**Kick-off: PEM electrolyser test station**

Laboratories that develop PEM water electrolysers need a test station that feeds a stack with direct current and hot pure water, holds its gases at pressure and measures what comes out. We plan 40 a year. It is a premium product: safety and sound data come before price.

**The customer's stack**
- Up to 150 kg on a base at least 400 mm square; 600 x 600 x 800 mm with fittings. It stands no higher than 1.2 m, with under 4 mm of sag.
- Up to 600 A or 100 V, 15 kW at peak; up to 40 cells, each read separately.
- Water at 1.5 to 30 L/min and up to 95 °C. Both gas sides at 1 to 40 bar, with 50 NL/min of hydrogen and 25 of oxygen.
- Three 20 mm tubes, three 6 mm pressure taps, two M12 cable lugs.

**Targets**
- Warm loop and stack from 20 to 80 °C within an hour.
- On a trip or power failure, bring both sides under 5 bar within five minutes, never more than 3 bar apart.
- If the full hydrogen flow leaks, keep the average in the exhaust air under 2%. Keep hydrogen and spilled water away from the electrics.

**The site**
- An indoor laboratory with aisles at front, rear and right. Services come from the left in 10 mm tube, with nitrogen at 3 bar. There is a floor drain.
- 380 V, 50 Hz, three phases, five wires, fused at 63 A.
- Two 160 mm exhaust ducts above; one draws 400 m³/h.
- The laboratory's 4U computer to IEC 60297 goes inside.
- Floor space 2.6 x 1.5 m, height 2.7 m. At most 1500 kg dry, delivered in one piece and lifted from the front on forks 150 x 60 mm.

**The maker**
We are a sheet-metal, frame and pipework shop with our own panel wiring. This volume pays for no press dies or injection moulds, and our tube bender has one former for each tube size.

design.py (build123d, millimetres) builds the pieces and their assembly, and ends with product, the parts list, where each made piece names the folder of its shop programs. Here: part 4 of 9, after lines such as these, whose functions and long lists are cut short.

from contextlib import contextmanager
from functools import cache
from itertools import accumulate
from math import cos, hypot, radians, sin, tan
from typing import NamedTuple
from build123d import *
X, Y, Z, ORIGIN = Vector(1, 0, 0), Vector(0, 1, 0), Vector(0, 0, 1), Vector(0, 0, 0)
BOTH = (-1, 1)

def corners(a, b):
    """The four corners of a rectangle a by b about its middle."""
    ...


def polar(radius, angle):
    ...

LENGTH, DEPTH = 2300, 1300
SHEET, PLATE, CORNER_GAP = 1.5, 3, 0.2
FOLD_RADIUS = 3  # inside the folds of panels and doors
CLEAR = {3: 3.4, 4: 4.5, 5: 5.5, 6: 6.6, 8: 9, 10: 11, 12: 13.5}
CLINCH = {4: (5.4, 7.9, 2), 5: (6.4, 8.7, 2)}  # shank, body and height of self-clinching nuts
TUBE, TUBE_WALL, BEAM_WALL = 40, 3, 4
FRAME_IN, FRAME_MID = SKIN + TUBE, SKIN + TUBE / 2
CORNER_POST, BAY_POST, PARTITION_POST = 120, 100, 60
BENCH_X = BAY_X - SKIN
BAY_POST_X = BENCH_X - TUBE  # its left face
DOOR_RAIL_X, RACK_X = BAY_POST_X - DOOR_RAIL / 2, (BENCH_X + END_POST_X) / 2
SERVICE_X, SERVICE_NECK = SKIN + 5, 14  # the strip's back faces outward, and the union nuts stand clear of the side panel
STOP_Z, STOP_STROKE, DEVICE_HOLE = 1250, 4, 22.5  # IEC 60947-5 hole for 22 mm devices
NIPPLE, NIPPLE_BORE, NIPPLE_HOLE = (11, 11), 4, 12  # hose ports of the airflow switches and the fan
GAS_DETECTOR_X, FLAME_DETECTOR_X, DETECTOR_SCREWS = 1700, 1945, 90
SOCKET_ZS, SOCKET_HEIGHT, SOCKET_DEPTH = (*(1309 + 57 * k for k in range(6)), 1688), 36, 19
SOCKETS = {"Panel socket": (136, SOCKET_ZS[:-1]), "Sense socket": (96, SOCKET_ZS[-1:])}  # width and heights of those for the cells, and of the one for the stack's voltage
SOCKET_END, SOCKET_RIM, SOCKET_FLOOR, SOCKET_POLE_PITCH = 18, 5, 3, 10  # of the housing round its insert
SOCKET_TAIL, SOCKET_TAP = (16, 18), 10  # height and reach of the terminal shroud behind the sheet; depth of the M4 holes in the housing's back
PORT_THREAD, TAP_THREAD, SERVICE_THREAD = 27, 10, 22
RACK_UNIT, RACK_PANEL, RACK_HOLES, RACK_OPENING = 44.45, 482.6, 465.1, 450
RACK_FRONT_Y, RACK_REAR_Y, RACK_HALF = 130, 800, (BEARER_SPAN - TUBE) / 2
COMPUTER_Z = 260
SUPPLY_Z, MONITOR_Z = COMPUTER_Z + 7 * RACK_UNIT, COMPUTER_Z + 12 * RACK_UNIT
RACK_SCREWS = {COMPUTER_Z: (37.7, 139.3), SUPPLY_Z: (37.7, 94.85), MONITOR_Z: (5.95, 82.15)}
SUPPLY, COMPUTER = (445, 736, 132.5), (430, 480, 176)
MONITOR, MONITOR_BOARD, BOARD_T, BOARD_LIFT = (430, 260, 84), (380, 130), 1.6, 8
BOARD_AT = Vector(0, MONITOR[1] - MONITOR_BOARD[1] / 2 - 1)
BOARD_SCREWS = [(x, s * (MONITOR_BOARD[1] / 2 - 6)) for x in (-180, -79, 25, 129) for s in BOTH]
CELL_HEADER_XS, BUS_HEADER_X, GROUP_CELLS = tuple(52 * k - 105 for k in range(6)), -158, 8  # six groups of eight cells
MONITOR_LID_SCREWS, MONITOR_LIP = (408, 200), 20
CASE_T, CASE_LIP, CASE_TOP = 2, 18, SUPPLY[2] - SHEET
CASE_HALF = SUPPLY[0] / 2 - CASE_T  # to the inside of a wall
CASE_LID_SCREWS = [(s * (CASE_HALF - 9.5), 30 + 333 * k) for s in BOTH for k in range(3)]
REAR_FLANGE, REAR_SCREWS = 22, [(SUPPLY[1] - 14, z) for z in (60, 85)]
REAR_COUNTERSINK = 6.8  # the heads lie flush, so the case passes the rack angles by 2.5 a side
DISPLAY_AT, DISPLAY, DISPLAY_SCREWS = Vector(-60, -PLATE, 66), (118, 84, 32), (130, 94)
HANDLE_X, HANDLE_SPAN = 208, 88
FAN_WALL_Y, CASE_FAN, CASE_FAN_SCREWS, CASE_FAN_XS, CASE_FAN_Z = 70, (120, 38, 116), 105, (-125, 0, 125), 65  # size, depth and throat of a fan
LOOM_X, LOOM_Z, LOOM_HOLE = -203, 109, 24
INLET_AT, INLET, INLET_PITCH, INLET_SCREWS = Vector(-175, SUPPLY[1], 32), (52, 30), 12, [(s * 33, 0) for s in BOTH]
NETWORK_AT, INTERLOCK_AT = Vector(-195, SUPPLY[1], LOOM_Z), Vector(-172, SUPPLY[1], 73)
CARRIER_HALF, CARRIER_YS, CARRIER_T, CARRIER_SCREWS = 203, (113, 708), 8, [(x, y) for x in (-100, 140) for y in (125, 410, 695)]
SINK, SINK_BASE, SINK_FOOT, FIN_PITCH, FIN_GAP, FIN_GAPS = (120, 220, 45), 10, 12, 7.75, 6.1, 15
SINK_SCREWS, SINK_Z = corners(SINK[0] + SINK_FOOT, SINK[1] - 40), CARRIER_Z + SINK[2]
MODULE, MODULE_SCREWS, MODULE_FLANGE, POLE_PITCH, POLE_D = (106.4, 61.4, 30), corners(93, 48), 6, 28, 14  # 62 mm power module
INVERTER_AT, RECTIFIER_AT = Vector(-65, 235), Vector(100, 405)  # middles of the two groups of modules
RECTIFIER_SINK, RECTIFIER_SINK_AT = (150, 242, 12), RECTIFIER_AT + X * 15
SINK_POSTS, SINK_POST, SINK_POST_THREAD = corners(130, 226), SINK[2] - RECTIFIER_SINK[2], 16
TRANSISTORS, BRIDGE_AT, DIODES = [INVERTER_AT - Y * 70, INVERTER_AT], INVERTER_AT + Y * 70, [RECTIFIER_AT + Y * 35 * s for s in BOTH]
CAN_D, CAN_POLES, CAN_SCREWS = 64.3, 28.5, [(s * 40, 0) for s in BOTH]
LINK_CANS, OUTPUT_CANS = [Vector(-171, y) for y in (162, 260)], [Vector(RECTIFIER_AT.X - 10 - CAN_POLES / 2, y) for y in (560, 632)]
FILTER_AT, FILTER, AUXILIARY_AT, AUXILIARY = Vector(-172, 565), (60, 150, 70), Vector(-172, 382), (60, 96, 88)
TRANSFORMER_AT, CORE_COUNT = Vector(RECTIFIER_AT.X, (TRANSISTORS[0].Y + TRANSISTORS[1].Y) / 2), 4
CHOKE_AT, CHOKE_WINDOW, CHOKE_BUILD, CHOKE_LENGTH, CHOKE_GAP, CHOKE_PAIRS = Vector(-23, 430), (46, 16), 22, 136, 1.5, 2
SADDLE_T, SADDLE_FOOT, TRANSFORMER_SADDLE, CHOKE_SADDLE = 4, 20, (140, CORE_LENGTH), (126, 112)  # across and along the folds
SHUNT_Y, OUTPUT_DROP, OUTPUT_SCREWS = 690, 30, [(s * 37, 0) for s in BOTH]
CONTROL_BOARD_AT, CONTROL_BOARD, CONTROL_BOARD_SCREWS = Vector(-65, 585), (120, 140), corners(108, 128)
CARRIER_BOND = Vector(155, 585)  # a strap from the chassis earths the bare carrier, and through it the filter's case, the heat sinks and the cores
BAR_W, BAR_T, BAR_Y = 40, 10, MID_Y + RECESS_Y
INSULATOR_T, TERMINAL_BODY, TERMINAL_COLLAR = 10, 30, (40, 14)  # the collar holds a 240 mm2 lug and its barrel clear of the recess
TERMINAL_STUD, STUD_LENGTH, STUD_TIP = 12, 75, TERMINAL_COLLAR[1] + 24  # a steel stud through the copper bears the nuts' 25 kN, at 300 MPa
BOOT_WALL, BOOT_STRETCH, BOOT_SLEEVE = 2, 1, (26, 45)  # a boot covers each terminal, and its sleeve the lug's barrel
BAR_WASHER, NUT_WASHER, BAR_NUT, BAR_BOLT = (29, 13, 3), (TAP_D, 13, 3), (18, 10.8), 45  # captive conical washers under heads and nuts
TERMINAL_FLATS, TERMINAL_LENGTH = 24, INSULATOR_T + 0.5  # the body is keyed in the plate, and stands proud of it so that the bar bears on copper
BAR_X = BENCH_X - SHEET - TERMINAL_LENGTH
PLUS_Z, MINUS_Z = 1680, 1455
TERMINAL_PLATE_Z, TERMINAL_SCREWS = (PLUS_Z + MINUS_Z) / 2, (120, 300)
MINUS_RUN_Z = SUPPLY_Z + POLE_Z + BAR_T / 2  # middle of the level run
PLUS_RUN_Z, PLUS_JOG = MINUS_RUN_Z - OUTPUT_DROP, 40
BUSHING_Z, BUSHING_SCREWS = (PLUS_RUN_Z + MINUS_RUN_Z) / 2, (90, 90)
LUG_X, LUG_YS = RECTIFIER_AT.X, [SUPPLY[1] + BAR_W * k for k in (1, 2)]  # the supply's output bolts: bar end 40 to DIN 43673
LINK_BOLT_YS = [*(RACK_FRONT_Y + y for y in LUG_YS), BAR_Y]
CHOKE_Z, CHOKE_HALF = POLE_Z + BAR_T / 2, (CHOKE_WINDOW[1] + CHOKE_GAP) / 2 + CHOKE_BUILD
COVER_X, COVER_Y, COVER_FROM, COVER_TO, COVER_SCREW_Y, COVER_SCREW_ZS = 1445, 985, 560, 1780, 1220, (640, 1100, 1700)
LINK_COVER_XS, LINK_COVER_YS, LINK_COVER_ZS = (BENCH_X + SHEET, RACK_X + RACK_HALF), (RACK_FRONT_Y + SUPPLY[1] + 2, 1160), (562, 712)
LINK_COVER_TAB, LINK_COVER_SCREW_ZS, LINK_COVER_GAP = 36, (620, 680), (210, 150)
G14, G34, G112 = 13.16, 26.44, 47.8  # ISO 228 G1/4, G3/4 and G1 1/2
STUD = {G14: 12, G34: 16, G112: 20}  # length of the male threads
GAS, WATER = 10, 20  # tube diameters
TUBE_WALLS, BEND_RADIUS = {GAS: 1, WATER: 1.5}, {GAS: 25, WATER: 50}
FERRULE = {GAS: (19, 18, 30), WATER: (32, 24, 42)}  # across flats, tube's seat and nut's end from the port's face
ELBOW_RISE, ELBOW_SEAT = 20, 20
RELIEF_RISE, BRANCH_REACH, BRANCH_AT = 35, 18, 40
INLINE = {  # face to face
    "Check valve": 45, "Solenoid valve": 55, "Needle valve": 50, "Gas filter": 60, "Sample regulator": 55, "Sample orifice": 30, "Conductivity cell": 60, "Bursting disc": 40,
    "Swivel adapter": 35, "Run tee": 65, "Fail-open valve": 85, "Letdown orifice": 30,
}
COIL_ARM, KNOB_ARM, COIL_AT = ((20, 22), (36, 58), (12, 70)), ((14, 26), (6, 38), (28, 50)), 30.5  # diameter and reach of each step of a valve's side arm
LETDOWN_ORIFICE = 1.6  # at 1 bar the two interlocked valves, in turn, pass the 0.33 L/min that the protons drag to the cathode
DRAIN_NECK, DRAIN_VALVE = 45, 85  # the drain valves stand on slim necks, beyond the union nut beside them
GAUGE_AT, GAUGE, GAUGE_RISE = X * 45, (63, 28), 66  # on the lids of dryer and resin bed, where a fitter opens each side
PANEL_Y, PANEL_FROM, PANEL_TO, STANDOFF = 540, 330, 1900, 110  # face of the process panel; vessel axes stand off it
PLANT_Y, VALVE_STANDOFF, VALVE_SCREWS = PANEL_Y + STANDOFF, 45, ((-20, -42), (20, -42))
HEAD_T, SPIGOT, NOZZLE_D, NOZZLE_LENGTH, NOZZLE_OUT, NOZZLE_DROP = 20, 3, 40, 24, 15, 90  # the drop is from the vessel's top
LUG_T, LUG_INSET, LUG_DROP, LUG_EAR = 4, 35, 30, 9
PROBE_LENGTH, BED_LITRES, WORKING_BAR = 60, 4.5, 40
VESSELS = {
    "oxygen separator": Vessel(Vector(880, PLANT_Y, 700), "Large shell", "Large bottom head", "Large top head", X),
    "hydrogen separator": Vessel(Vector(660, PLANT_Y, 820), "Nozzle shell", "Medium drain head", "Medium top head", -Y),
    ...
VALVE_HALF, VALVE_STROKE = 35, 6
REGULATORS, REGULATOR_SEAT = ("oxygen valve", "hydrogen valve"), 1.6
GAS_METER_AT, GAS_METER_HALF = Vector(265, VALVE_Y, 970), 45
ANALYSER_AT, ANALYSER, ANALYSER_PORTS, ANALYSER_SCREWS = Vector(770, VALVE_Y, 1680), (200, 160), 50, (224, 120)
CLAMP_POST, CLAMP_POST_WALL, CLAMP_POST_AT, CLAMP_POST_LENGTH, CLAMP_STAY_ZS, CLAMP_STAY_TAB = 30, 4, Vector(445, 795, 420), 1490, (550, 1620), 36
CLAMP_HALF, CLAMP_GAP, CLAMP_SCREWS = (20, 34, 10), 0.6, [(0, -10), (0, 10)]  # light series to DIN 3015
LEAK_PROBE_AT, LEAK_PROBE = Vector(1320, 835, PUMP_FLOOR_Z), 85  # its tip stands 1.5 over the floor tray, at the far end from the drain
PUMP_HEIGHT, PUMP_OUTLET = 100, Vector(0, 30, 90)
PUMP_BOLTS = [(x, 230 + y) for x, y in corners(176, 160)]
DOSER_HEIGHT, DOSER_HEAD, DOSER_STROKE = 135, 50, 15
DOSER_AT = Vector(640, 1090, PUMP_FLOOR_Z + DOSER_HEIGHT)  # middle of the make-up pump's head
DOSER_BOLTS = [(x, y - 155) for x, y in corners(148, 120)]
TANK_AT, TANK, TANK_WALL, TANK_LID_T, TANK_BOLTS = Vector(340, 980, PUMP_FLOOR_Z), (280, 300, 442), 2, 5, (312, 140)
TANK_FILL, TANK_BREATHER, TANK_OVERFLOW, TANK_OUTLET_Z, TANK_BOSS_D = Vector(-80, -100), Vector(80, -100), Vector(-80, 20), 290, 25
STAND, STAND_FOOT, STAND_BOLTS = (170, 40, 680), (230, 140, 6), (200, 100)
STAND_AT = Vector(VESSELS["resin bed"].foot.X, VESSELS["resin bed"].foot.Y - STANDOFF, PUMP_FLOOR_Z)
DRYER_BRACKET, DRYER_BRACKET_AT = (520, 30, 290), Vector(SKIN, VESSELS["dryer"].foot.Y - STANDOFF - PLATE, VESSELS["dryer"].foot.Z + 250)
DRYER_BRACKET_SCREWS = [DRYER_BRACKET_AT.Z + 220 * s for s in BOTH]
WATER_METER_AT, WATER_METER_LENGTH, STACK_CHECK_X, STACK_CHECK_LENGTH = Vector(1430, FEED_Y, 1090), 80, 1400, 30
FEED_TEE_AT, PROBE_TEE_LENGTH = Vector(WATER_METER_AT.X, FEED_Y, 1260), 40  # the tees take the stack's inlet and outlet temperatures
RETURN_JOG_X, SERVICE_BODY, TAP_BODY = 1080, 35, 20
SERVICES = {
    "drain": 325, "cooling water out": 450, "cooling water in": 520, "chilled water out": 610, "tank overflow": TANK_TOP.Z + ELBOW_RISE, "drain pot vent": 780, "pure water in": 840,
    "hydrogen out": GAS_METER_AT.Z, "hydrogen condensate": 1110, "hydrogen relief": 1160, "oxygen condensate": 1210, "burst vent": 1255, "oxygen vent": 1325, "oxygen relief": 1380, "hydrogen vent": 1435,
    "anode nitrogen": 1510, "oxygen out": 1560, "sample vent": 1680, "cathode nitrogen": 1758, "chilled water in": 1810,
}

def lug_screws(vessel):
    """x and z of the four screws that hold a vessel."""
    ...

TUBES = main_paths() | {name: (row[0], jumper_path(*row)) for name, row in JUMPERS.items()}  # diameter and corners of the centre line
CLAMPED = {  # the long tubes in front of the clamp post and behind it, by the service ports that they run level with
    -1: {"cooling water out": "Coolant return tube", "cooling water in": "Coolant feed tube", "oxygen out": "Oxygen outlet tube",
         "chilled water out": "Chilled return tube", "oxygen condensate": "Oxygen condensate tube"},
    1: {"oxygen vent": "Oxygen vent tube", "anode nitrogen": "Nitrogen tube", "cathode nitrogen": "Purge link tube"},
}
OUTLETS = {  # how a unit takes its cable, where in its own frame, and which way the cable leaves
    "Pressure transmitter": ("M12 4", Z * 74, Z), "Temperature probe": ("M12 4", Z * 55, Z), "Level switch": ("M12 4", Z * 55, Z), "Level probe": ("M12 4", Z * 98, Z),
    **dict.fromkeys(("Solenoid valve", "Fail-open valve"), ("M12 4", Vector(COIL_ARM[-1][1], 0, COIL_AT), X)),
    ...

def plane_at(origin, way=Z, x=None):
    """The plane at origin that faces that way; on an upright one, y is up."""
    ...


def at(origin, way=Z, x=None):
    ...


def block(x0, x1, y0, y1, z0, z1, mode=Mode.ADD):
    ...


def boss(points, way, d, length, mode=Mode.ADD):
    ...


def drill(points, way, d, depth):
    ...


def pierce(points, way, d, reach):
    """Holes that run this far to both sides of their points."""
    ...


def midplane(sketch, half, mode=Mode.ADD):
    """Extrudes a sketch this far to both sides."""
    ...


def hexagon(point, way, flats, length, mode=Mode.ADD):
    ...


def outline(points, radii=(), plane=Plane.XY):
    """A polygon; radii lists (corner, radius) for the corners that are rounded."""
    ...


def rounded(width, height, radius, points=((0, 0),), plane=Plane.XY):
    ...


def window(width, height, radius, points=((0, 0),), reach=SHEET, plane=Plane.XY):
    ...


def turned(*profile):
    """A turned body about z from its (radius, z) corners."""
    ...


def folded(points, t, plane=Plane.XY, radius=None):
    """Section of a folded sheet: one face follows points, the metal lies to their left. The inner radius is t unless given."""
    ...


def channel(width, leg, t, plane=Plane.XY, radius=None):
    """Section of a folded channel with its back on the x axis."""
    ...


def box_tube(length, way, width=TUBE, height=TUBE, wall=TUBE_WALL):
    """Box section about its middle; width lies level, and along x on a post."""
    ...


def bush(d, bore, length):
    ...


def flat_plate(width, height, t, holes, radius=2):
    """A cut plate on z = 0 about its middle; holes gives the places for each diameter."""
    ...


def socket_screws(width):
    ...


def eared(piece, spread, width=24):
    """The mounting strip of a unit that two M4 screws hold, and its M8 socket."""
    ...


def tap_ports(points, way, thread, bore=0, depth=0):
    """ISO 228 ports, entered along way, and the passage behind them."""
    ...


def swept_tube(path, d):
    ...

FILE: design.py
def make_clamp_post():
    with BuildPart() as post:
        box_tube(CLAMP_POST_LENGTH, Z, CLAMP_POST, CLAMP_POST, CLAMP_POST_WALL)
        for side, ports in CLAMPED.items():
            levels = [SERVICES[port] + up - CLAMP_POST_AT.Z - CLAMP_POST_LENGTH / 2 for port in ports for _, up in CLAMP_SCREWS]
            drill([(0, side * CLAMP_POST / 2, z) for z in levels], Y * -side, 5, CLAMP_POST_WALL)
    return post.part


def make_clamp_stay():
    with BuildPart() as stay:
        midplane(folded([(0, CLAMP_STAY_TAB), (0, 0), (CLAMP_POST_AT.Y - CLAMP_POST / 2 - PANEL_Y, 0)], LUG_T, Plane.YZ, 5), 12)
        drill([Z * (CLAMP_STAY_TAB - 12)], Y, CLEAR[6], LUG_T)
    return stay.part


def make_tube_clamp():
    width, length, height = CLAMP_HALF
    with BuildPart() as half:
        add(flat_plate(width, length, height, {CLEAR[5]: CLAMP_SCREWS}))
        pierce([ORIGIN], X, GAS, width)
        Box(width, length, CLAMP_GAP, mode=Mode.SUBTRACT)
    return half.part


def make_resin_stand():
    width, leg, height = STAND
    with BuildPart() as stand:
        extrude(channel(width, leg, PLATE, plane_at(ORIGIN, Z, -X), 4), height, dir=Z)
        drill([(x - STAND_AT.X, 0, z - STAND_AT.Z - STAND_FOOT[2]) for x, z in lug_screws(VESSELS["resin bed"])], -Y, 6, PLATE)
    return stand.part


def make_stand_foot():
    return flat_plate(*STAND_FOOT, {CLEAR[8]: corners(*STAND_BOLTS)}, 8)


def make_dryer_bracket():
    height, leg, reach = DRYER_BRACKET
    with BuildPart() as bracket:
        extrude(channel(height, leg, PLATE, plane_at(ORIGIN, X, -Z), 4), reach, dir=X)
        for d, points in ((6, lug_screws(VESSELS["dryer"])), (CLEAR[6], [(FRAME_MID, z) for z in DRYER_BRACKET_SCREWS])):
            drill([(x - DRYER_BRACKET_AT.X, 0, z - DRYER_BRACKET_AT.Z) for x, z in points], Y, d, PLATE)
    return bracket.part


def tank_wall(outlet):
    x, y = TANK[0] / 2, TANK[1] / 2
    with BuildPart() as wall:
        extrude(folded([(x, TANK_WALL - y), (x, y), (-x, y)], TANK_WALL), TANK[2], dir=Z)
        if outlet:
            drill([(x, DOSER_AT.Y - TANK_AT.Y, TANK_OUTLET_Z - TANK_AT.Z - PLATE)], -X, TANK_BOSS_D + 0.2, TANK_WALL)
    return wall.part


def make_tank_wall():
    return tank_wall(outlet=False)


def make_tank_outlet_wall():
    return tank_wall(outlet=True)


def make_tank_floor():
    return flat_plate(TANK_BOLTS[0] + 24, TANK[1] + 10, PLATE, {CLEAR[8]: corners(*TANK_BOLTS)}, 8)


def make_tank_lid():
    return flat_plate(TANK[0] + 6, TANK[1] + 6, TANK_LID_T, {G34: [ORIGIN], G14: [TANK_FILL, TANK_BREATHER, TANK_OVERFLOW]}, 5)


def make_tank_boss():
    return bush(TANK_BOSS_D, G14, NOZZLE_OUT + TANK_WALL)


# Tubes, each with its origin at its first end


def bent_tube(name):
    d, points = TUBES[name]
    points = [p - points[0] for p in points]
    with BuildLine() as path:
        if len(points) > 2:
            FilletPolyline(*points, radius=BEND_RADIUS[d])
        else:
            Line(*points)
    return swept_tube(path.wire(), d)


def make_hydrogen_condensate_tube():
    return bent_tube("Hydrogen condensate tube")


def make_oxygen_condensate_tube():
    return bent_tube("Oxygen condensate tube")


def make_suction_tube():
    return bent_tube("Suction tube")


def make_heater_outlet_tube():
    return bent_tube("Heater outlet tube")


def make_stack_feed_tube():
    return bent_tube("Stack feed tube")


def make_stack_return_tube():
    return bent_tube("Stack return tube")


def make_meter_link_tube():
    return bent_tube("Meter link tube")


def make_wet_hydrogen_tube():
    return bent_tube("Wet hydrogen tube")


def make_port_tube():
    return bent_tube("Port tube")


def make_discharge_tube():
    return bent_tube("Discharge tube")


def make_crossover_tube():
    return bent_tube("Crossover tube")


def make_oxygen_pot_tube():
    return bent_tube("Oxygen pot tube")


def make_hydrogen_pot_tube():
    return bent_tube("Hydrogen pot tube")


def make_dryer_inlet_tube():
    return bent_tube("Dryer inlet tube")


def make_chilled_link_tube():
    return bent_tube("Chilled link tube")


def make_sample_tube():
    return bent_tube("Sample tube")


def make_side_stream_tube():
    return bent_tube("Side stream tube")


def make_chilled_drop_tube():
    return bent_tube("Chilled drop tube")


def make_resin_feed_tube():
    return bent_tube("Resin feed tube")


def make_gas_meter_tube():
    return bent_tube("Gas meter tube")


def make_dry_gas_tube():
    return bent_tube("Dry gas tube")


def make_hydrogen_outlet_tube():
    return bent_tube("Hydrogen outlet tube")


def make_oxygen_valve_tube():
    return bent_tube("Oxygen valve tube")


def make_purge_link_tube():
    return bent_tube("Purge link tube")


def make_letdown_tube():
    return bent_tube("Letdown tube")


def make_pot_vent_tube():
    return bent_tube("Pot vent tube")


def make_drain_tube():
    return bent_tube("Drain tube")


def make_coolant_inlet_tube():
    return bent_tube("Coolant inlet tube")


def make_coolant_feed_tube():
    return bent_tube("Coolant feed tube")


def make_coolant_return_tube():
    return bent_tube("Coolant return tube")


def make_oxygen_outlet_tube():
    return bent_tube("Oxygen outlet tube")


def make_sample_vent_tube():
    return bent_tube("Sample vent tube")


def make_chilled_feed_tube():
    return bent_tube("Chilled feed tube")


def make_chilled_return_tube():
    return bent_tube("Chilled return tube")


def make_oxygen_riser_tube():
    return bent_tube("Oxygen riser tube")


def make_hydrogen_riser_tube():
    return bent_tube("Hydrogen riser tube")


def make_hydrogen_relief_tube():
    return bent_tube("Hydrogen relief tube")


def make_oxygen_relief_tube():
    return bent_tube("Oxygen relief tube")


def make_hydrogen_vent_tube():
    return bent_tube("Hydrogen vent tube")


def make_oxygen_vent_tube():
    return bent_tube("Oxygen vent tube")


def make_nitrogen_tube():
    return bent_tube("Nitrogen tube")


def make_burst_vent_tube():
    return bent_tube("Burst vent tube")


def make_tank_fill_tube():
    return bent_tube("Tank fill tube")


def make_resin_return_tube():
    return bent_tube("Resin return tube")


def make_overflow_tube():
    return bent_tube("Overflow tube")


def make_tank_outlet_tube():
    return bent_tube("Tank outlet tube")


def make_makeup_tube():
    return bent_tube("Makeup tube")

# Bought fittings and instruments: z = 0 is the port's face, the male thread points to -z


def outlet(piece, d=12, length=14):
    """The M12 socket or the gland where a unit's cable goes on."""
    _, point, way = OUTLETS[piece]
    boss([point], -way, d, length)


def stud_end(thread, flats, height=7):
    boss([ORIGIN], -Z, thread, STUD[thread])
    hexagon(ORIGIN, Z, flats, height)


def ferrule_end(point, way, d):
    """Neck, nut and tube socket of a twin-ferrule end."""
    flats, tube_seat, length = FERRULE[d]
    boss([point], way, 0.8 * flats, length)
    hexagon(point + way * (tube_seat - 3), way, flats, length - tube_seat + 3)
    drill([point + way * tube_seat], way, d, length - tube_seat)


def connector(thread, d):
    with BuildPart() as fitting:
        stud_end(thread, FERRULE[d][0])
        ferrule_end(ORIGIN, Z, d)
        Hole(0.4 * d)
    return fitting.part


def make_gas_connector():
    return connector(G14, GAS)


def make_water_connector():
    return connector(G34, WATER)


def make_gas_elbow():
    with BuildPart() as elbow:
        stud_end(G14, 19, 6)
        block(-8, 8, -8, 8, 6, ELBOW_RISE + 8)
        ferrule_end(Vector(ELBOW_SEAT - FERRULE[GAS][1], 0, ELBOW_RISE), X, GAS)
        drill([Z * (ELBOW_RISE + 4.5)], -Z, 8, 40)
        drill([Z * ELBOW_RISE], X, 7.5, 40)
    return elbow.part


def side_arm(height, steps):
    """A coil, knob or sensor head that stands out along x, by the diameter and reach of its steps."""
    start = 0
    for d, reach in steps:
        boss([(start, 0, height)], X, d, reach - start)
        start = reach


def inline_unit(name, flats, *arms, heights=(), bore=6):
    """A hexagon body from a male to a female G1/4 end. With arms it must point one way, and so has a positionable stud."""
    length, foot = INLINE[name], 10 if arms else 7
    with BuildPart() as unit:
        if arms:
            positionable_stud()
        else:
            stud_end(G14, 19)
        hexagon(Z * foot, Z, flats, length - foot)
        for height, steps in zip(heights or [length / 2 + 3], arms):
            side_arm(height, steps)
        tap_ports([Z * length], -Z, G14, bore, length + STUD[G14])
    return unit.part


def make_check_valve():
    return inline_unit("Check valve", 22)


def make_solenoid_valve():
    return inline_unit("Solenoid valve", 27, COIL_ARM)


def make_needle_valve():
    return inline_unit("Needle valve", 22, KNOB_ARM)


def make_fail_open_valve():
    """The knob opens a bypass round the solenoid's seat."""
    return inline_unit("Fail-open valve", 27, COIL_ARM, KNOB_ARM, heights=(COIL_AT, INLINE["Fail-open valve"] - 19))


def make_drain_valve():
    with BuildPart() as body:
        positionable_stud()
        boss([Z * 10], Z, 16, DRAIN_NECK - 10)
        hexagon(Z * DRAIN_NECK, Z, 22, DRAIN_VALVE - DRAIN_NECK)
        side_arm((DRAIN_NECK + DRAIN_VALVE) / 2, KNOB_ARM)
        hexagon(Z * DRAIN_VALVE, Z, 19, 8)  # sealing cap
        drill([Z * DRAIN_VALVE], -Z, 6, DRAIN_VALVE + STUD[G14])
    return body.part


def make_gas_filter():
    return inline_unit("Gas filter", 30)


def make_sample_regulator():
    return inline_unit("Sample regulator", 27, ((22, 18), (38, 40), (10, 46), (30, 60)))


def restrictor(name, orifice):
    with BuildPart() as body:
        add(inline_unit(name, 19, bore=4))
        with Locations(Z * 8):
            add(bush(6, orifice, 1))
    return body.part


def make_sample_orifice():
    """It passes 0.5 NL/min at 1 bar, and 11 if the regulator fails open."""
    return restrictor("Sample orifice", 0.2)


def make_letdown_orifice():
    """It passes 1.1 L/min of water at 1 bar, and 7 in short pulses at 40 bar. Should the water seal be lost, 4 g/s of hydrogen raise the vented pot by 1.8 bar."""
    return restrictor("Letdown orifice", LETDOWN_ORIFICE)


def positionable_stud():
    """ISO 1179-3: the lock nut seals and holds the body whichever way it points."""
    stud_end(G14, 19, 6)
    boss([Z * 6], Z, G14, 4)


def make_swivel_adapter():
    length = INLINE["Swivel adapter"]
    with BuildPart() as adapter:
        positionable_stud()
        hexagon(Z * 10, Z, 19, length - 10)
        tap_ports([Z * length], -Z, G14, 7, length + STUD[G14])
    return adapter.part


def make_run_tee():
    length = INLINE["Run tee"]
    with BuildPart() as tee:
        positionable_stud()
        block(-11, 11, -11, 11, 10, length)
        boss([Z * BRANCH_AT], X, 21, BRANCH_REACH)
        tap_ports([Z * length], -Z, G14, 6, length + STUD[G14])
        tap_ports([(BRANCH_REACH, 0, BRANCH_AT)], -X, G14, 5, BRANCH_REACH)
    return tee.part


def make_conductivity_cell():
    return inline_unit("Conductivity cell", 32, ((24, 45), (34, 85), (12, 97)))


def make_bursting_disc():
    with BuildPart() as holder:
        add(inline_unit("Bursting disc", 27, bore=8))
        boss([Z * 15], Z, 10, 0.5)
    return holder.part


def make_relief_valve():
    with BuildPart() as body:
        stud_end(G14, 19, 12)
        block(-13, BRANCH_REACH, -13, 13, 12, 50)
        hexagon(Z * 50, Z, 24, 8)
        boss([Z * 58], Z, 24, 40)
        tap_ports([(BRANCH_REACH, 0, RELIEF_RISE)], -X, G14, 6, BRANCH_REACH)
        drill([Z * 24], -Z, 6, 40)  # inlet, shut by the poppet
    return body.part


def make_pressure_transmitter():
    with BuildPart() as sensor:
        stud_end(G14, 22, 10)
        turned((0, 10), (11, 10), (11, 58), (6, 62), (6, 74), (0, 74))
    return sensor.part


def gas_probe(piece, d):
    """Its sensor lies behind a sintered cap in the stud's end."""
    length = OUTLETS[piece][1].Z
    with BuildPart() as probe:
        stud_end(G14, 27, 10)
        turned((0, 10), (d / 2, 10), (d / 2, length - 16), (6, length - 12), (6, length), (0, length))
    return probe.part


def make_dew_point_probe():
    return gas_probe("Dew point probe", 24)


def make_oxygen_probe():
    return gas_probe("Oxygen probe", 27)


def make_pressure_gauge():
    """Its dial looks along x."""
    d, depth = GAUGE
    face = Vector(depth / 2, 0, GAUGE_RISE)
    with BuildPart() as gauge:
        positionable_stud()
        block(-7, 7, -7, 7, 10, GAUGE_RISE)
        boss([face], -X, d, depth)
        drill([face], -X, d - 6, 2)
        with Locations(at(face - X * 2, X)):
            with PolarLocations(d / 2 - 8, 13, -45, 270, endpoint=True):
                Box(6, 0.8, 0.6, mode=Mode.SUBTRACT)  # a tick for each 5 bar
            with PolarLocations(8, 1, 225):
                Box(24, 1.6, 2)  # pointer
    return gauge.part


def make_temperature_probe():
    with BuildPart() as probe:
        stud_end(G14, 19)
        turned((0, -PROBE_LENGTH), (3, -PROBE_LENGTH), (3, 7), (9, 7), (9, 40), (6, 43), (6, 55), (0, 55))
    return probe.part


def level_switch(length):
    with BuildPart() as probe:
        stud_end(G14, 19)
        turned((0, -length), (4, -length), (4, 7), (9, 7), (9, 40), (6, 43), (6, 55), (0, 55))
    return probe.part


def make_level_switch():
    return level_switch(150)


def make_leak_probe():
    return level_switch(LEAK_PROBE)


def make_level_probe():
    with BuildPart() as probe:
        stud_end(G34, 32, 10)
        turned((0, -430), (8, -430), (8, 10), (17, 10), (17, 82), (6, 86), (6, 98), (0, 98))
    return probe.part


def make_heating_element():
    with BuildPart() as element:
        stud_end(G112, 60, 16)
        turned((0, 16), (24, 16), (24, 45), (45, 45), (45, 110), (38, 118), (0, 118))
        boss([polar(16, 60 * k) for k in range(6)], -Z, 8.5, 400)
        boss([-Z * 400], Z, 42, 6)
        outlet("Heating element", 26, 25)
    return element.part


def make_service_bulkhead():
    """An elbow union for 10 mm tube: straight outside the cabinet, and along x inside it (-z)."""
    corner = SERVICE_BODY + ELBOW_RISE
    with BuildPart() as fitting:
        hexagon(ORIGIN, -Z, 27, 10)
        block(-8, 8, -8, 8, -corner - 8, -10)
        boss([ORIGIN], Z, SERVICE_THREAD, SERVICE_NECK)
        ferrule_end(Z * SERVICE_NECK, Z, GAS)
        ferrule_end(Vector(ELBOW_SEAT - FERRULE[GAS][1], 0, -corner), X, GAS)
        drill([-Z * (corner + 4.5)], Z, 8, 2 * corner)
        drill([-Z * corner], X, 7.5, 40)
    return fitting.part


def make_stack_check_valve():
    with BuildPart() as body:
        hexagon(-Z * (STACK_CHECK_LENGTH / 2), Z, 36, STACK_CHECK_LENGTH)
        for way in (Z, -Z):
            ferrule_end(way * (STACK_CHECK_LENGTH / 2), way, WATER)
        Hole(7)
    return body.part


def make_probe_tee():
    """The tip of its probe stands in the middle of the stream."""
    half = PROBE_TEE_LENGTH / 2
    with BuildPart() as tee:
        Box(44, 44, PROBE_TEE_LENGTH)
        boss([ORIGIN], X, 22, PROBE_LENGTH)
        for way in (Z, -Z):
            ferrule_end(way * half, way, WATER)
        Hole(8)
        pierce([ORIGIN], Z, 34, half - 3)
        tap_ports([X * PROBE_LENGTH], -X, G14, 8, PROBE_LENGTH)
    return tee.part


def make_water_flow_meter():
    with BuildPart() as meter:
        Box(50, 50, WATER_METER_LENGTH)
        boss([ORIGIN], Y, 30, 60)
        boss([Y * 60], Y, 76, 55)
        outlet("Water flow meter")
        for way in (Z, -Z):
            ferrule_end(way * (WATER_METER_LENGTH / 2), way, WATER)
        Hole(7.5)
    return meter.part


def panel_unit(half, bore=VALVE_STROKE - 1):
    """A flow block with G1/4 ports toward -x and +x, on a foot for the process panel."""
    block(-half, half, -22, 22, -22, 22)
    block(-25, 25, -VALVE_STANDOFF, 0, -15, 15)
    block(-30, 30, -VALVE_STANDOFF, LUG_T - VALVE_STANDOFF, -52, 22)
    drill([(x, -VALVE_STANDOFF, z) for x, z in VALVE_SCREWS], Y, CLEAR[6], LUG_T)
    for way in (X, -X):
        tap_ports([way * half], -way, G14, bore, half)


def make_valve_body():
    with BuildPart() as body:
        panel_unit(VALVE_HALF)
        hexagon(Z * 22, Z, 32, 22)
        block(-36, 36, -14, 14, 44, 52)
        boss([(s * 28, 0, 52) for s in BOTH], Z, 10, 58)
        extrude(rounded(90, 80, 14, plane=Plane.XY.offset(110)), 110)
        drill([-Z * (VALVE_STROKE / 2)], Z, 8.1, 133)
        outlet("Valve body")
    return body.part


def make_valve_stem():
    with BuildPart() as stem:
        turned((0, VALVE_STROKE / 2), (4, VALVE_STROKE / 2), (4, 76), (15, 76), (15, 86), (4, 86), (4, 130), (0, 130))
    return stem.part


def make_regulator_body():
    with BuildPart() as body:
        panel_unit(VALVE_HALF, REGULATOR_SEAT)
        turned((0, 22), (27, 22), (27, 40), (19, 48), (19, 110), (0, 110))  # diaphragm case and spring bonnet
        extrude(rounded(90, 80, 14, plane=Plane.XY.offset(110)), 110)
        drill([-Z * (VALVE_STROKE / 2)], Z, 8.1, 133)
        outlet("Regulator body")
    return body.part


def make_regulator_spindle():
    with BuildPart() as spindle:
        turned((0, VALVE_STROKE / 2), (4, VALVE_STROKE / 2), (4, 130), (0, 130))
    return spindle.part


def make_gas_flow_meter():
    with BuildPart() as meter:
        panel_unit(GAS_METER_HALF)
        extrude(rounded(78, 30, 4, plane=Plane.XY.offset(22)), 90)
        outlet("Gas flow meter")
    return meter.part


def make_gas_analyser():
    half_w, half_h = ANALYSER[0] / 2, ANALYSER[1] / 2
    with BuildPart() as case:
        block(-half_w, half_w, -VALVE_STANDOFF, 40, -half_h, half_h)
        fillet(case.edges().filter_by(Axis.Y), 8)
        block(-half_w - 22, half_w + 22, -VALVE_STANDOFF, LUG_T - VALVE_STANDOFF, 10 - half_h, half_h - 10)
        block(-50, 50, 38, 40, 0, 50, Mode.SUBTRACT)  # display
        drill([(x, -VALVE_STANDOFF, z) for x, z in corners(*ANALYSER_SCREWS)], Y, CLEAR[6], LUG_T)
        tap_ports([(s * ANALYSER_PORTS, 0, half_h) for s in BOTH], -Z, G14, 6, 40)
        pierce([Z * (half_h - 40)], X, 10, ANALYSER_PORTS + 5)  # measuring cell
        outlet("Gas analyser")
    return case.part


def make_airflow_switch():
    """Its suction port passes through the sheet that it is screwed to; the other port is open to the room."""
    with BuildPart() as body:
        turned((0, 0), (34, 0), (34, 22), (26, 26), (26, 36), (0, 36))
        eared("Airflow switch", DETECTOR_SCREWS)
        boss([ORIGIN], -Z, *NIPPLE)
        drill([-Z * NIPPLE[1]], Z, NIPPLE_BORE, NIPPLE[1] + 10)
        drill([Z * 36], -Z, NIPPLE_BORE, 24)
    return body.part


def make_circulation_pump():
    """Pump head, magnet lantern and IEC 71 motor along y, from the suction face."""
    with BuildPart() as pump:
        for start, d, length in ((0, 60, 8), (8, 150, 52), (60, 116, 80), (130, 160, 10), (140, 126, 200), (340, 140, 55)):
            boss([Y * start], Y, d, length)
        with Locations(at(Y * 240, Y)), PolarLocations(65, 18):
            Box(10, 3, 180)
        boss([PUMP_OUTLET], -Z, 42, 40)
        block(-45, 45, 165, 255, 55, 115)  # terminal box
        outlet("Circulation pump", 22, 22)
        block(-50, 50, 160, 300, -PUMP_HEIGHT, -45)
        block(-100, 100, 135, 325, -PUMP_HEIGHT, 10 - PUMP_HEIGHT)
        drill([(x, y, -PUMP_HEIGHT) for x, y in PUMP_BOLTS], Z, CLEAR[8], 10)
        drill([Y * 20], Y, 110, 22)  # impeller chamber
        tap_ports([ORIGIN], Y, G34, 20, 25)
        tap_ports([PUMP_OUTLET], -Z, G34, 18, 45)
        drill([Y * 66], Y, 96, 60)  # room of the drive magnet
        drill([Y * 126], Y, 14.1, 220)
        drill([Y * 345], Y, 134, 47)  # room of the motor's fan
        window(90, 6, 2.5, [(0, 12 * k) for k in range(-3, 4)], 4, plane_at(Y * 395, Y))
    return pump.part


def make_pump_rotor():
    with BuildPart() as rotor:
        boss([Y * 70], Y, 88, 55.9)
        boss([Y * 70], Y, 14, 312)
        boss([Y * 345.1], Y, 36, 37)
        with Locations(at(Y * 368, Y)), PolarLocations(38, 7):
            Box(46, 2, 26)
    return rotor.part


def make_makeup_pump():
    """Plunger head at the origin, the worm gear and its upright motor toward -y."""
    with BuildPart() as pump:
        block(-60, 60, -230, -80, -DOSER_HEIGHT, 45)
        fillet(pump.edges().filter_by(Axis.Z), 15)
        block(-85, 85, -235, -75, -DOSER_HEIGHT, 10 - DOSER_HEIGHT)
        for z, d, length in ((45, 140, 10), (55, 112, 160), (215, 122, 40)):
            boss([(0, -155, z)], Z, d, length)
        block(-38, 38, -105, -62, 100, 176)  # terminal box
        outlet("Makeup pump", 22, 22)
        boss([-Y * 80], Y, 56, 55)
        boss([-Y * 25], Y, 70, 50)
        boss([-Z * DOSER_HEAD], Z, 28, 2 * DOSER_HEAD)
        block(-30, 30, -65, -57 + DOSER_STROKE, -16, 16, Mode.SUBTRACT)  # lantern
        drill([-Y * 125], Y, 20.1, 135)
        for way in (Z, -Z):
            tap_ports([way * DOSER_HEAD], -way, G14, 6, DOSER_HEAD)
        drill([(x, y, -DOSER_HEIGHT) for x, y in DOSER_BOLTS], Z, CLEAR[8], 10)
    return pump.part


def make_makeup_plunger():
    with BuildPart() as plunger:
        boss([-Y * 120], Y, 20, 100)
        boss([-Y * 65], Y, 28, 8)
    return plunger.part


# Ports and sockets of the bay wall: z = 0 is the face that bears on the sheet, z points into the bay


def make_bay_bulkhead():
    with BuildPart() as fitting:
        hexagon(ORIGIN, -Z, 36, 9)
        ferrule_end(ORIGIN, -Z, WATER)
        boss([ORIGIN], Z, PORT_THREAD, 38)
        drill([Z * 38], -Z, WATER, 14)  # seat for tube 20
        Hole(8)
    return fitting.part


def make_port_adapter():
    """Union nut with a tube stub 20, for the hose to the stack."""
    with BuildPart() as nut:
        hexagon(ORIGIN, Z, 34, 20)
        boss([ORIGIN], Z, WATER, 40)
        drill([ORIGIN], Z, PORT_THREAD, 14)
        Hole(8)
    return nut.part


def make_tap_bulkhead():
    with BuildPart() as fitting:
        hexagon(ORIGIN, -Z, 19, TAP_BODY)
        boss([ORIGIN], Z, TAP_THREAD, 24)
        tap_ports([-Z * TAP_BODY], Z, G14, 4, 50)
    return fitting.part


def make_tap_nut():
    with BuildPart() as nut:
        hexagon(ORIGIN, Z, 14, 14)
        drill([ORIGIN], Z, TAP_THREAD, 9)
        Hole(3)  # for tube 6
    return nut.part


def socket_housing(name):
    """It is screwed on from behind the sheet, and its mouth lies just inside the wall's face."""
    width, _ = SOCKETS[name]
    with BuildPart() as housing:
        extrude(rounded(width, SOCKET_HEIGHT, 5), SOCKET_DEPTH)
        chamfer(housing.edges().group_by(Axis.Z)[-1], 1.5)
        extrude(rounded(width - 2 * SOCKET_END, SOCKET_TAIL[0], 2), -SOCKET_TAIL[1])
        extrude(insert_outline(width), SOCKET_DEPTH, mode=Mode.SUBTRACT)
        drill(socket_screws(width), Z, 4, SOCKET_TAP)
        drill([p + Z * SOCKET_DEPTH for p in socket_screws(width)], -Z, 4, 7)  # for the plug's two jack screws
    return housing.part


def insert_outline(width):
    return rounded(width - 2 * SOCKET_END, SOCKET_HEIGHT - 2 * SOCKET_RIM, 3, plane=Plane.XY.offset(SOCKET_FLOOR))


def socket_insert(name, poles):
    face = SOCKET_DEPTH - 1
    with BuildPart() as insert:
        extrude(insert_outline(SOCKETS[name][0]), face - SOCKET_FLOOR)
        drill([(SOCKET_POLE_PITCH * (k - (poles - 1) / 2), 0, face) for k in range(poles)], -Z, 4, 12)
    return insert.part


def make_panel_socket():
    return socket_housing("Panel socket")


def make_panel_socket_insert():
    return socket_insert("Panel socket", GROUP_CELLS + 1)


def make_sense_socket():
    return socket_housing("Sense socket")


def make_sense_socket_insert():
    return socket_insert("Sense socket", 5)


# DC path


def make_dc_terminal():
    """The stack's cable lug bears on its collar and the bar on its back; it is tapped through for the stud, which is set with thread locker."""
    with BuildPart() as terminal:
        boss([ORIGIN], Z, *TERMINAL_COLLAR)
        boss([ORIGIN], -Z, TERMINAL_BODY, TERMINAL_LENGTH)
        for s in BOTH:
            block(s * TERMINAL_FLATS / 2, s * TERMINAL_BODY, -TERMINAL_BODY, TERMINAL_BODY, -TERMINAL_LENGTH, 0, Mode.SUBTRACT)
        Hole(TERMINAL_STUD / 2)
    return terminal.part


def make_terminal_stud():
    with BuildPart() as stud:
        boss([ORIGIN], -Z, TERMINAL_STUD, STUD_LENGTH)
        chamfer(stud.edges().filter_by(GeomType.CIRCLE), 0.6)
    return stud.part


def make_terminal_boot():
    """It is stretched over the collar, with its sleeve downward."""
    (collar, collar_t), (sleeve, reach), inside = TERMINAL_COLLAR, BOOT_SLEEVE, STUD_TIP + 1
    axis = Z * (collar_t + sleeve / 2 - BOOT_WALL)
    with BuildPart() as boot:
        boss([ORIGIN], Z, collar + 2 * BOOT_WALL, inside + BOOT_WALL)
        fillet(boot.edges().sort_by(Axis.Z)[-1], BOOT_WALL)
        boss([axis], -Y, sleeve + 2 * BOOT_WALL, reach)
        drill([ORIGIN], Z, collar - BOOT_STRETCH, inside)
        drill([axis], -Y, sleeve, reach - BOOT_WALL)  # its tip is cut to suit the cable
    return boot.part


def make_nut_cap():
    """It is stretched over the washer of the nut behind a terminal, and clears the stud's end."""
    inside = STUD_LENGTH - STUD_TIP - TERMINAL_LENGTH - BAR_T + 1
    with BuildPart() as cap:
        boss([ORIGIN], Z, NUT_WASHER[0] + 2 * BOOT_WALL, inside + BOOT_WALL)
        drill([ORIGIN], Z, NUT_WASHER[0] - BOOT_STRETCH / 2, inside)
    return cap.part


def make_terminal_plate():
    studs = [(0, z - TERMINAL_PLATE_Z) for z in (PLUS_Z, MINUS_Z)]
    with BuildPart() as plate:
        add(flat_plate(TERMINAL_SCREWS[0] + 30, TERMINAL_SCREWS[1] + 30, INSULATOR_T, {5: corners(*TERMINAL_SCREWS)}, 6))
        window(TERMINAL_FLATS + 0.2, TERMINAL_BODY + 0.2, 6, studs, INSULATOR_T)
    return plate.part


def make_bar_bushing():
    with BuildPart() as plate:
        add(flat_plate(BUSHING_SCREWS[0] + 24, BUSHING_SCREWS[1] + 24, INSULATOR_T, {5: corners(*BUSHING_SCREWS)}, 6))
        window(BAR_W + 5.4, BAR_T + 0.4, 2.5, [(0, z - BUSHING_Z) for z in (PLUS_RUN_Z, MINUS_RUN_Z)], INSULATOR_T)
    return plate.part


def riser_bar(drop, reach, jog):
    """A bar 40 x 10 from its terminal at the origin down and across to its link; ends with a hole 13.5 at 20."""
    back = -BAR_T - jog
    step = [(-BAR_T, -60), (back, -60 - 1.5 * jog)] if jog else []
    with BuildPart() as bar:
        line = [(-BAR_T, BAR_W / 2), *step, (back, -drop - BAR_T / 2), (reach + BAR_W / 2, -drop - BAR_T / 2)]
        midplane(folded(line, BAR_T, Plane.XZ, 12), BAR_W / 2)
        drill([ORIGIN], -X, CLEAR[12], BAR_T)
        pierce([(reach, 0, -drop)], Z, CLEAR[12], BAR_T)
    return bar.part


def make_plus_bar():
    return riser_bar(PLUS_Z - PLUS_RUN_Z, RACK_X + LUG_X - BAR_X, PLUS_JOG)


def make_minus_bar():
    return riser_bar(MINUS_Z - MINUS_RUN_Z, RACK_X - LUG_X - BAR_X, 0)


def straight_bar(*ys):
    """Holes at these places; its origin is midway between the outer two."""
    return flat_plate(BAR_W, ys[-1] - ys[0] + BAR_W, BAR_T, {CLEAR[12]: [(0, y - (ys[0] + ys[-1]) / 2) for y in ys]})


def make_link_bar():
    return straight_bar(*LINK_BOLT_YS)


def make_current_transducer():
    with BuildPart() as sensor:
        midplane(rounded(90, 66, 10, plane=Plane.XZ), 17)
        block(-BAR_W / 2 - 1, BAR_W / 2 + 1, -17, 17, -BAR_T / 2 - 1, BAR_T / 2 + 1, Mode.SUBTRACT)  # CT window for a bar 40 x 10
        for s in BOTH:  # clip that grips the bar
            block(-12, 12, 17, 29, s * BAR_T / 2, s * (BAR_T / 2 + 6))
    return sensor.part


COVER_LINE = [(x - COVER_X, y - COVER_Y) for x, y in (
    (BAY_POST_X - SHEET, COVER_SCREW_Y + 15), (BAY_POST_X - SHEET, DEPTH - BAY_POST - 5), (COVER_X, DEPTH - BAY_POST - 5), (COVER_X, COVER_Y), (BENCH_X - 0.5, COVER_Y))]


def make_bar_cover():
    with BuildPart() as cover:
        extrude(folded(COVER_LINE, SHEET, radius=FOLD_RADIUS), COVER_TO - COVER_FROM, dir=Z)
        drill([(BAY_POST_X - COVER_X, COVER_SCREW_Y - COVER_Y, z - COVER_FROM) for z in COVER_SCREW_ZS], -X, CLEAR[5], SHEET)
    return cover.part


def make_bar_cover_cap():
    with BuildPart() as cap:
        block(0, COVER_LINE[-1][0], 0, COVER_LINE[1][1], 0, SHEET)
    return cap.part


LINK_COVER_SCREWS = [[at((x + SHEET, y, z), X) for z in LINK_COVER_SCREW_ZS] for x, y in zip(LINK_COVER_XS, (LINK_COVER_YS[1] + LINK_COVER_TAB / 2, RACK_REAR_Y - TUBE / 2))]
LINK_COVER_AT = Vector(LINK_COVER_XS[0], LINK_COVER_YS[1], LINK_COVER_ZS[0])
LINK_COVER = [high - low for low, high in (LINK_COVER_XS, LINK_COVER_YS, LINK_COVER_ZS)]


def make_link_cover():
    width, _, height = LINK_COVER
    line = [(SHEET, LINK_COVER_TAB), (SHEET, SHEET), (width + SHEET, SHEET), (width + SHEET, RACK_REAR_Y - TUBE - LINK_COVER_AT.Y)]
    with BuildPart() as cover:
        extrude(folded(line[::-1], SHEET, radius=FOLD_RADIUS), height, dir=Z)
        window(8, height - 30, 3, [(width - 30 - 12 * k, height / 2) for k in range(40)], plane=Plane.XZ)  # for the supply's warm air
        drill([place.position - LINK_COVER_AT for places in LINK_COVER_SCREWS for place in places], -X, CLEAR[5], SHEET)
    return cover.part


def make_link_cover_top():
    width, depth, _ = LINK_COVER
    with BuildPart() as plate:
        extrude(rounded(width - 1, depth, FOLD_RADIUS, [((width + 1) / 2, -depth / 2)]), SHEET)
    return plate.part


def make_link_cover_floor():
    with BuildPart() as plate:
        add(make_link_cover_top())
        window(2 * LINK_COVER_GAP[0], 2 * LINK_COVER_GAP[1], 10, [(0, -LINK_COVER[1])])
    return plate.part


# Rack units: origin under the middle of the front, on the rack angles' face


def rack_front(units, level):
    """A 19 inch front panel to IEC 60297."""
    block(-RACK_PANEL / 2, RACK_PANEL / 2, -PLATE, 0, 0, units * RACK_UNIT - 0.8)
    drill([(s * RACK_HOLES / 2, 0, z) for s in BOTH for z in RACK_SCREWS[level]], -Y, CLEAR[6], PLATE)


def rack_case(width, depth, height):
    block(-width / 2, width / 2, 0, depth, 0, height)
    for s in BOTH:  # handles
        block(s * 205, s * 215, -38, 0, 20, height - 20)
        block(s * 205, s * 215, -28, -PLATE, 30, height - 30, Mode.SUBTRACT)
    window(6, height - 40, 2.5, [(12 * k, height / 2) for k in range(16)], 2, Plane.XZ.offset(PLATE))


def make_computer():
    with BuildPart() as computer:
        rack_front(4, COMPUTER_Z)
        rack_case(*COMPUTER)
        window(150, 42, 2, [(-110, 60), (-110, 115)], 1, Plane.XZ.offset(PLATE))  # drive bays
    return computer.part


def make_monitor_front():
    with BuildPart() as panel:
        rack_front(2, MONITOR_Z)
    return panel.part


def make_monitor_chassis():
    half, depth, height = MONITOR[0] / 2, MONITOR[1], MONITOR[2]
    with BuildPart() as chassis:
        line = [(MONITOR_LIP - half, height), (-half, height), (-half, 0), (half, 0), (half, height), (half - MONITOR_LIP, height)]
        extrude(folded(line, SHEET, Plane.XZ), depth, dir=Y)
        drill([BOARD_AT + Vector(p) for p in BOARD_SCREWS], Z, 4.2, SHEET)
        drill([(x, depth / 2 + y, height) for x, y in corners(*MONITOR_LID_SCREWS)], -Z, CLINCH[4][0], SHEET)
    return chassis.part


def make_monitor_lid():
    width, depth, height = MONITOR
    with BuildPart() as lid:
        midplane(folded([(0.5, height), (depth + 2, height), (depth + 2, 0)], SHEET, Plane.YZ), width / 2)
        drill([(x, depth / 2 + y, height) for x, y in corners(*MONITOR_LID_SCREWS)], Z, CLEAR[4], SHEET)
        window(360, 22, 3, [(0, 16)], plane=Plane.XZ.offset(-depth - 2))  # for the plugs of the cell leads
    return lid.part


def make_monitor_board():
    return flat_plate(*MONITOR_BOARD, BOARD_T, {3.2: BOARD_SCREWS})


# DC supply: case and bars lie in the supply's frame

FRONT_PLANE, REAR_PLANE = Plane.XZ, Plane.XZ.offset(-SUPPLY[1])
OUTPUTS = [Vector(s * LUG_X, SUPPLY[1], CHOKE_Z - OUTPUT_DROP * (s > 0)) for s in BOTH]  # where the minus and the plus bar leave
CASE_FANS = [at((x, FAN_WALL_Y, CASE_FAN_Z), Y) for x in CASE_FAN_XS]
HANDLES = [at((s * HANDLE_X, -PLATE, DISPLAY_AT.Z), -Y) for s in BOTH]
HANDLE_SCREWS = [(0, s * HANDLE_SPAN / 2) for s in BOTH]


def spots(places, points):
    """Where these points of a part lie when it stands at each of the places."""
    return [((place if isinstance(place, Location) else Pos(place)) * Pos(Vector(p))).position for place in places for p in points]


def make_supply_chassis():
    half = SUPPLY[0] / 2
    with BuildPart() as chassis:
        line = [(CASE_LIP - half, CASE_TOP), (-half, CASE_TOP), (-half, 0), (half, 0), (half, CASE_TOP), (half - CASE_LIP, CASE_TOP)]
        extrude(folded(line, CASE_T, Plane.XZ), SUPPLY[1], dir=Y)
        drill(CARRIER_SCREWS, Z, CLEAR[5], CASE_T)
        drill(spots([Z * CASE_TOP], CASE_LID_SCREWS), -Z, CLINCH[4][0], CASE_T)
        with Locations(*(at((s * half, y, z), X * s) for s in BOTH for y, z in REAR_SCREWS)):
            CounterSinkHole(CLEAR[3] / 2, REAR_COUNTERSINK / 2, CASE_T, 90)
    return chassis.part


def make_supply_front():
    with BuildPart() as panel:
        rack_front(3, SUPPLY_Z)
        window(DISPLAY[0] + 1, DISPLAY[1] + 1, 1.5, [(DISPLAY_AT.X, DISPLAY_AT.Z)], PLATE, FRONT_PLANE)
        window(8, 52, 3, [(11 * k, DISPLAY_AT.Z + s * 29) for k in (*range(-17, -12), *range(2, 18)) for s in BOTH], PLATE, FRONT_PLANE)  # air inlet
        drill(spots([at(DISPLAY_AT, -Y)], corners(*DISPLAY_SCREWS)), Y, 4, PLATE)
        drill(spots(HANDLES, HANDLE_SCREWS), Y, CLEAR[5], PLATE)
    return panel.part


def make_fan_wall():
    with BuildPart() as wall:
        extrude(rounded(2 * CASE_HALF, CASE_TOP - 2 * CASE_T, 2 * CASE_T, [(0, CASE_TOP / 2)], FRONT_PLANE.offset(-FAN_WALL_Y)), PLATE, dir=-Y)
        drill(spots(CASE_FANS, [ORIGIN]), -Y, CASE_FAN[2], PLATE)
        drill(spots(CASE_FANS, corners(CASE_FAN_SCREWS, CASE_FAN_SCREWS)), -Y, 4, PLATE)
        drill([(LOOM_X, FAN_WALL_Y, LOOM_Z)], -Y, LOOM_HOLE, PLATE)
    return wall.part


def make_supply_back():
    with BuildPart() as panel:
        midplane(channel(2 * CASE_HALF, REAR_FLANGE, CASE_T, plane_at((0, SUPPLY[1], CASE_TOP / 2), Z, -X)), CASE_TOP / 2 - 2 * CASE_T)
        window(BAR_W + 18, BAR_T + 16, 3, [(p.X, p.Z) for p in OUTPUTS], CASE_T, REAR_PLANE)
        window(INLET[0] + 1, INLET[1] + 1, 1, [(INLET_AT.X, INLET_AT.Z)], CASE_T, REAR_PLANE)
        slots = [(11 * k, z) for z, ks in ((39, (*range(-11, 5), *range(14, 19))), (93, (*range(-4, 5), *range(14, 19)))) for k in ks]
        window(9, 48, 3, slots, CASE_T, REAR_PLANE)  # air outlet
        drill(spots(OUTPUTS, OUTPUT_SCREWS), -Y, CLEAR[5], CASE_T)
        drill(spots([INLET_AT], INLET_SCREWS), -Y, CLINCH[4][0], CASE_T)
        drill([NETWORK_AT, INTERLOCK_AT], -Y, DEVICE_HOLE, CASE_T)
        pierce([(0, y, z) for y, z in REAR_SCREWS], X, 3, CASE_HALF)  # tapped
    return panel.part


def make_supply_lid():
    return flat_plate(*SUPPLY[:2], SHEET, {CLEAR[4]: spots([-Y * SUPPLY[1] / 2], CASE_LID_SCREWS)})


def make_output_bushing():
    with BuildPart() as plate:
        add(flat_plate(90, 36, INSULATOR_T, {5: OUTPUT_SCREWS}, 6))
        window(BAR_W + 5.4, BAR_T + 0.4, 2.5, reach=INSULATOR_T)
    return plate.part


def saddle_screws(size):
    return corners(size[0] + 2 * SADDLE_FOOT - 16, size[1] - 30)


def ear_screws(size):
    """The filter has two in each ear, the light auxiliary supply one."""
    return corners(size[0] - 20, size[1] + 12) if size == FILTER else [(0, s * (size[1] + 12) / 2) for s in BOTH]


CAN_PLACES = [*(at(p, Z, Y) for p in LINK_CANS), *(Pos(p) for p in OUTPUT_CANS)]
CARRIED = {  # the screws in the carrier, by the thickness of what they hold
    PLATE: [*spots([INVERTER_AT], SINK_SCREWS), *spots(CAN_PLACES, CAN_SCREWS), *spots([FILTER_AT], ear_screws(FILTER)), *spots([AUXILIARY_AT], ear_screws(AUXILIARY))],
    SADDLE_T: [*spots([TRANSFORMER_AT], saddle_screws(TRANSFORMER_SADDLE)), *spots([at(CHOKE_AT, Z, Y)], saddle_screws(CHOKE_SADDLE))],
}

def make_power_carrier():
    with BuildPart() as plate:
        extrude(rounded(2 * CARRIER_HALF, CARRIER_YS[1] - CARRIER_YS[0], 6, [(0, sum(CARRIER_YS) / 2)]), CARRIER_T)
        drill([*CARRIER_SCREWS, *CARRIED[PLATE], *CARRIED[SADDLE_T], *spots([RECTIFIER_SINK_AT], SINK_POSTS)], Z, 5, CARRIER_T)
        drill(spots([CONTROL_BOARD_AT], CONTROL_BOARD_SCREWS), Z, 3, CARRIER_T)
        drill([CARRIER_BOND], Z, 6, CARRIER_T)
    return plate.part


def sink_section():
    """The extrusion stands on its two feet; the fins hang from the base, and the carrier closes their channels."""
    half, root = SINK[0] / 2, SINK[2] - SINK_BASE
    side = [(half + SINK_FOOT, 0), (half + SINK_FOOT, PLATE), (half, PLATE), (half, SINK[2])]
    gap = [(s * FIN_GAP / 2, z) for s, z in ((-1, 1), (-1, root), (1, root), (1, 1))]
    gaps = [((k - FIN_GAPS // 2) * FIN_PITCH + x, z) for k in range(FIN_GAPS) for x, z in gap]
    return [(gaps[0][0], 0), *gaps[1:-1], (gaps[-1][0], 0), *side, *((-x, z) for x, z in reversed(side))]


SINK_TAPS = [p - INVERTER_AT for p in spots([*TRANSISTORS, BRIDGE_AT], MODULE_SCREWS)]


def make_inverter_sink():
    with BuildPart() as sink:
        midplane(outline(sink_section(), plane=Plane.XZ), SINK[1] / 2)
        drill(spots([Z * SINK[2]], SINK_TAPS), -Z, 6, SINK_BASE)  # M6 at 93 x 48 for 62 mm modules, each over a channel
        drill(SINK_SCREWS, Z, CLEAR[5], PLATE)
    return sink.part
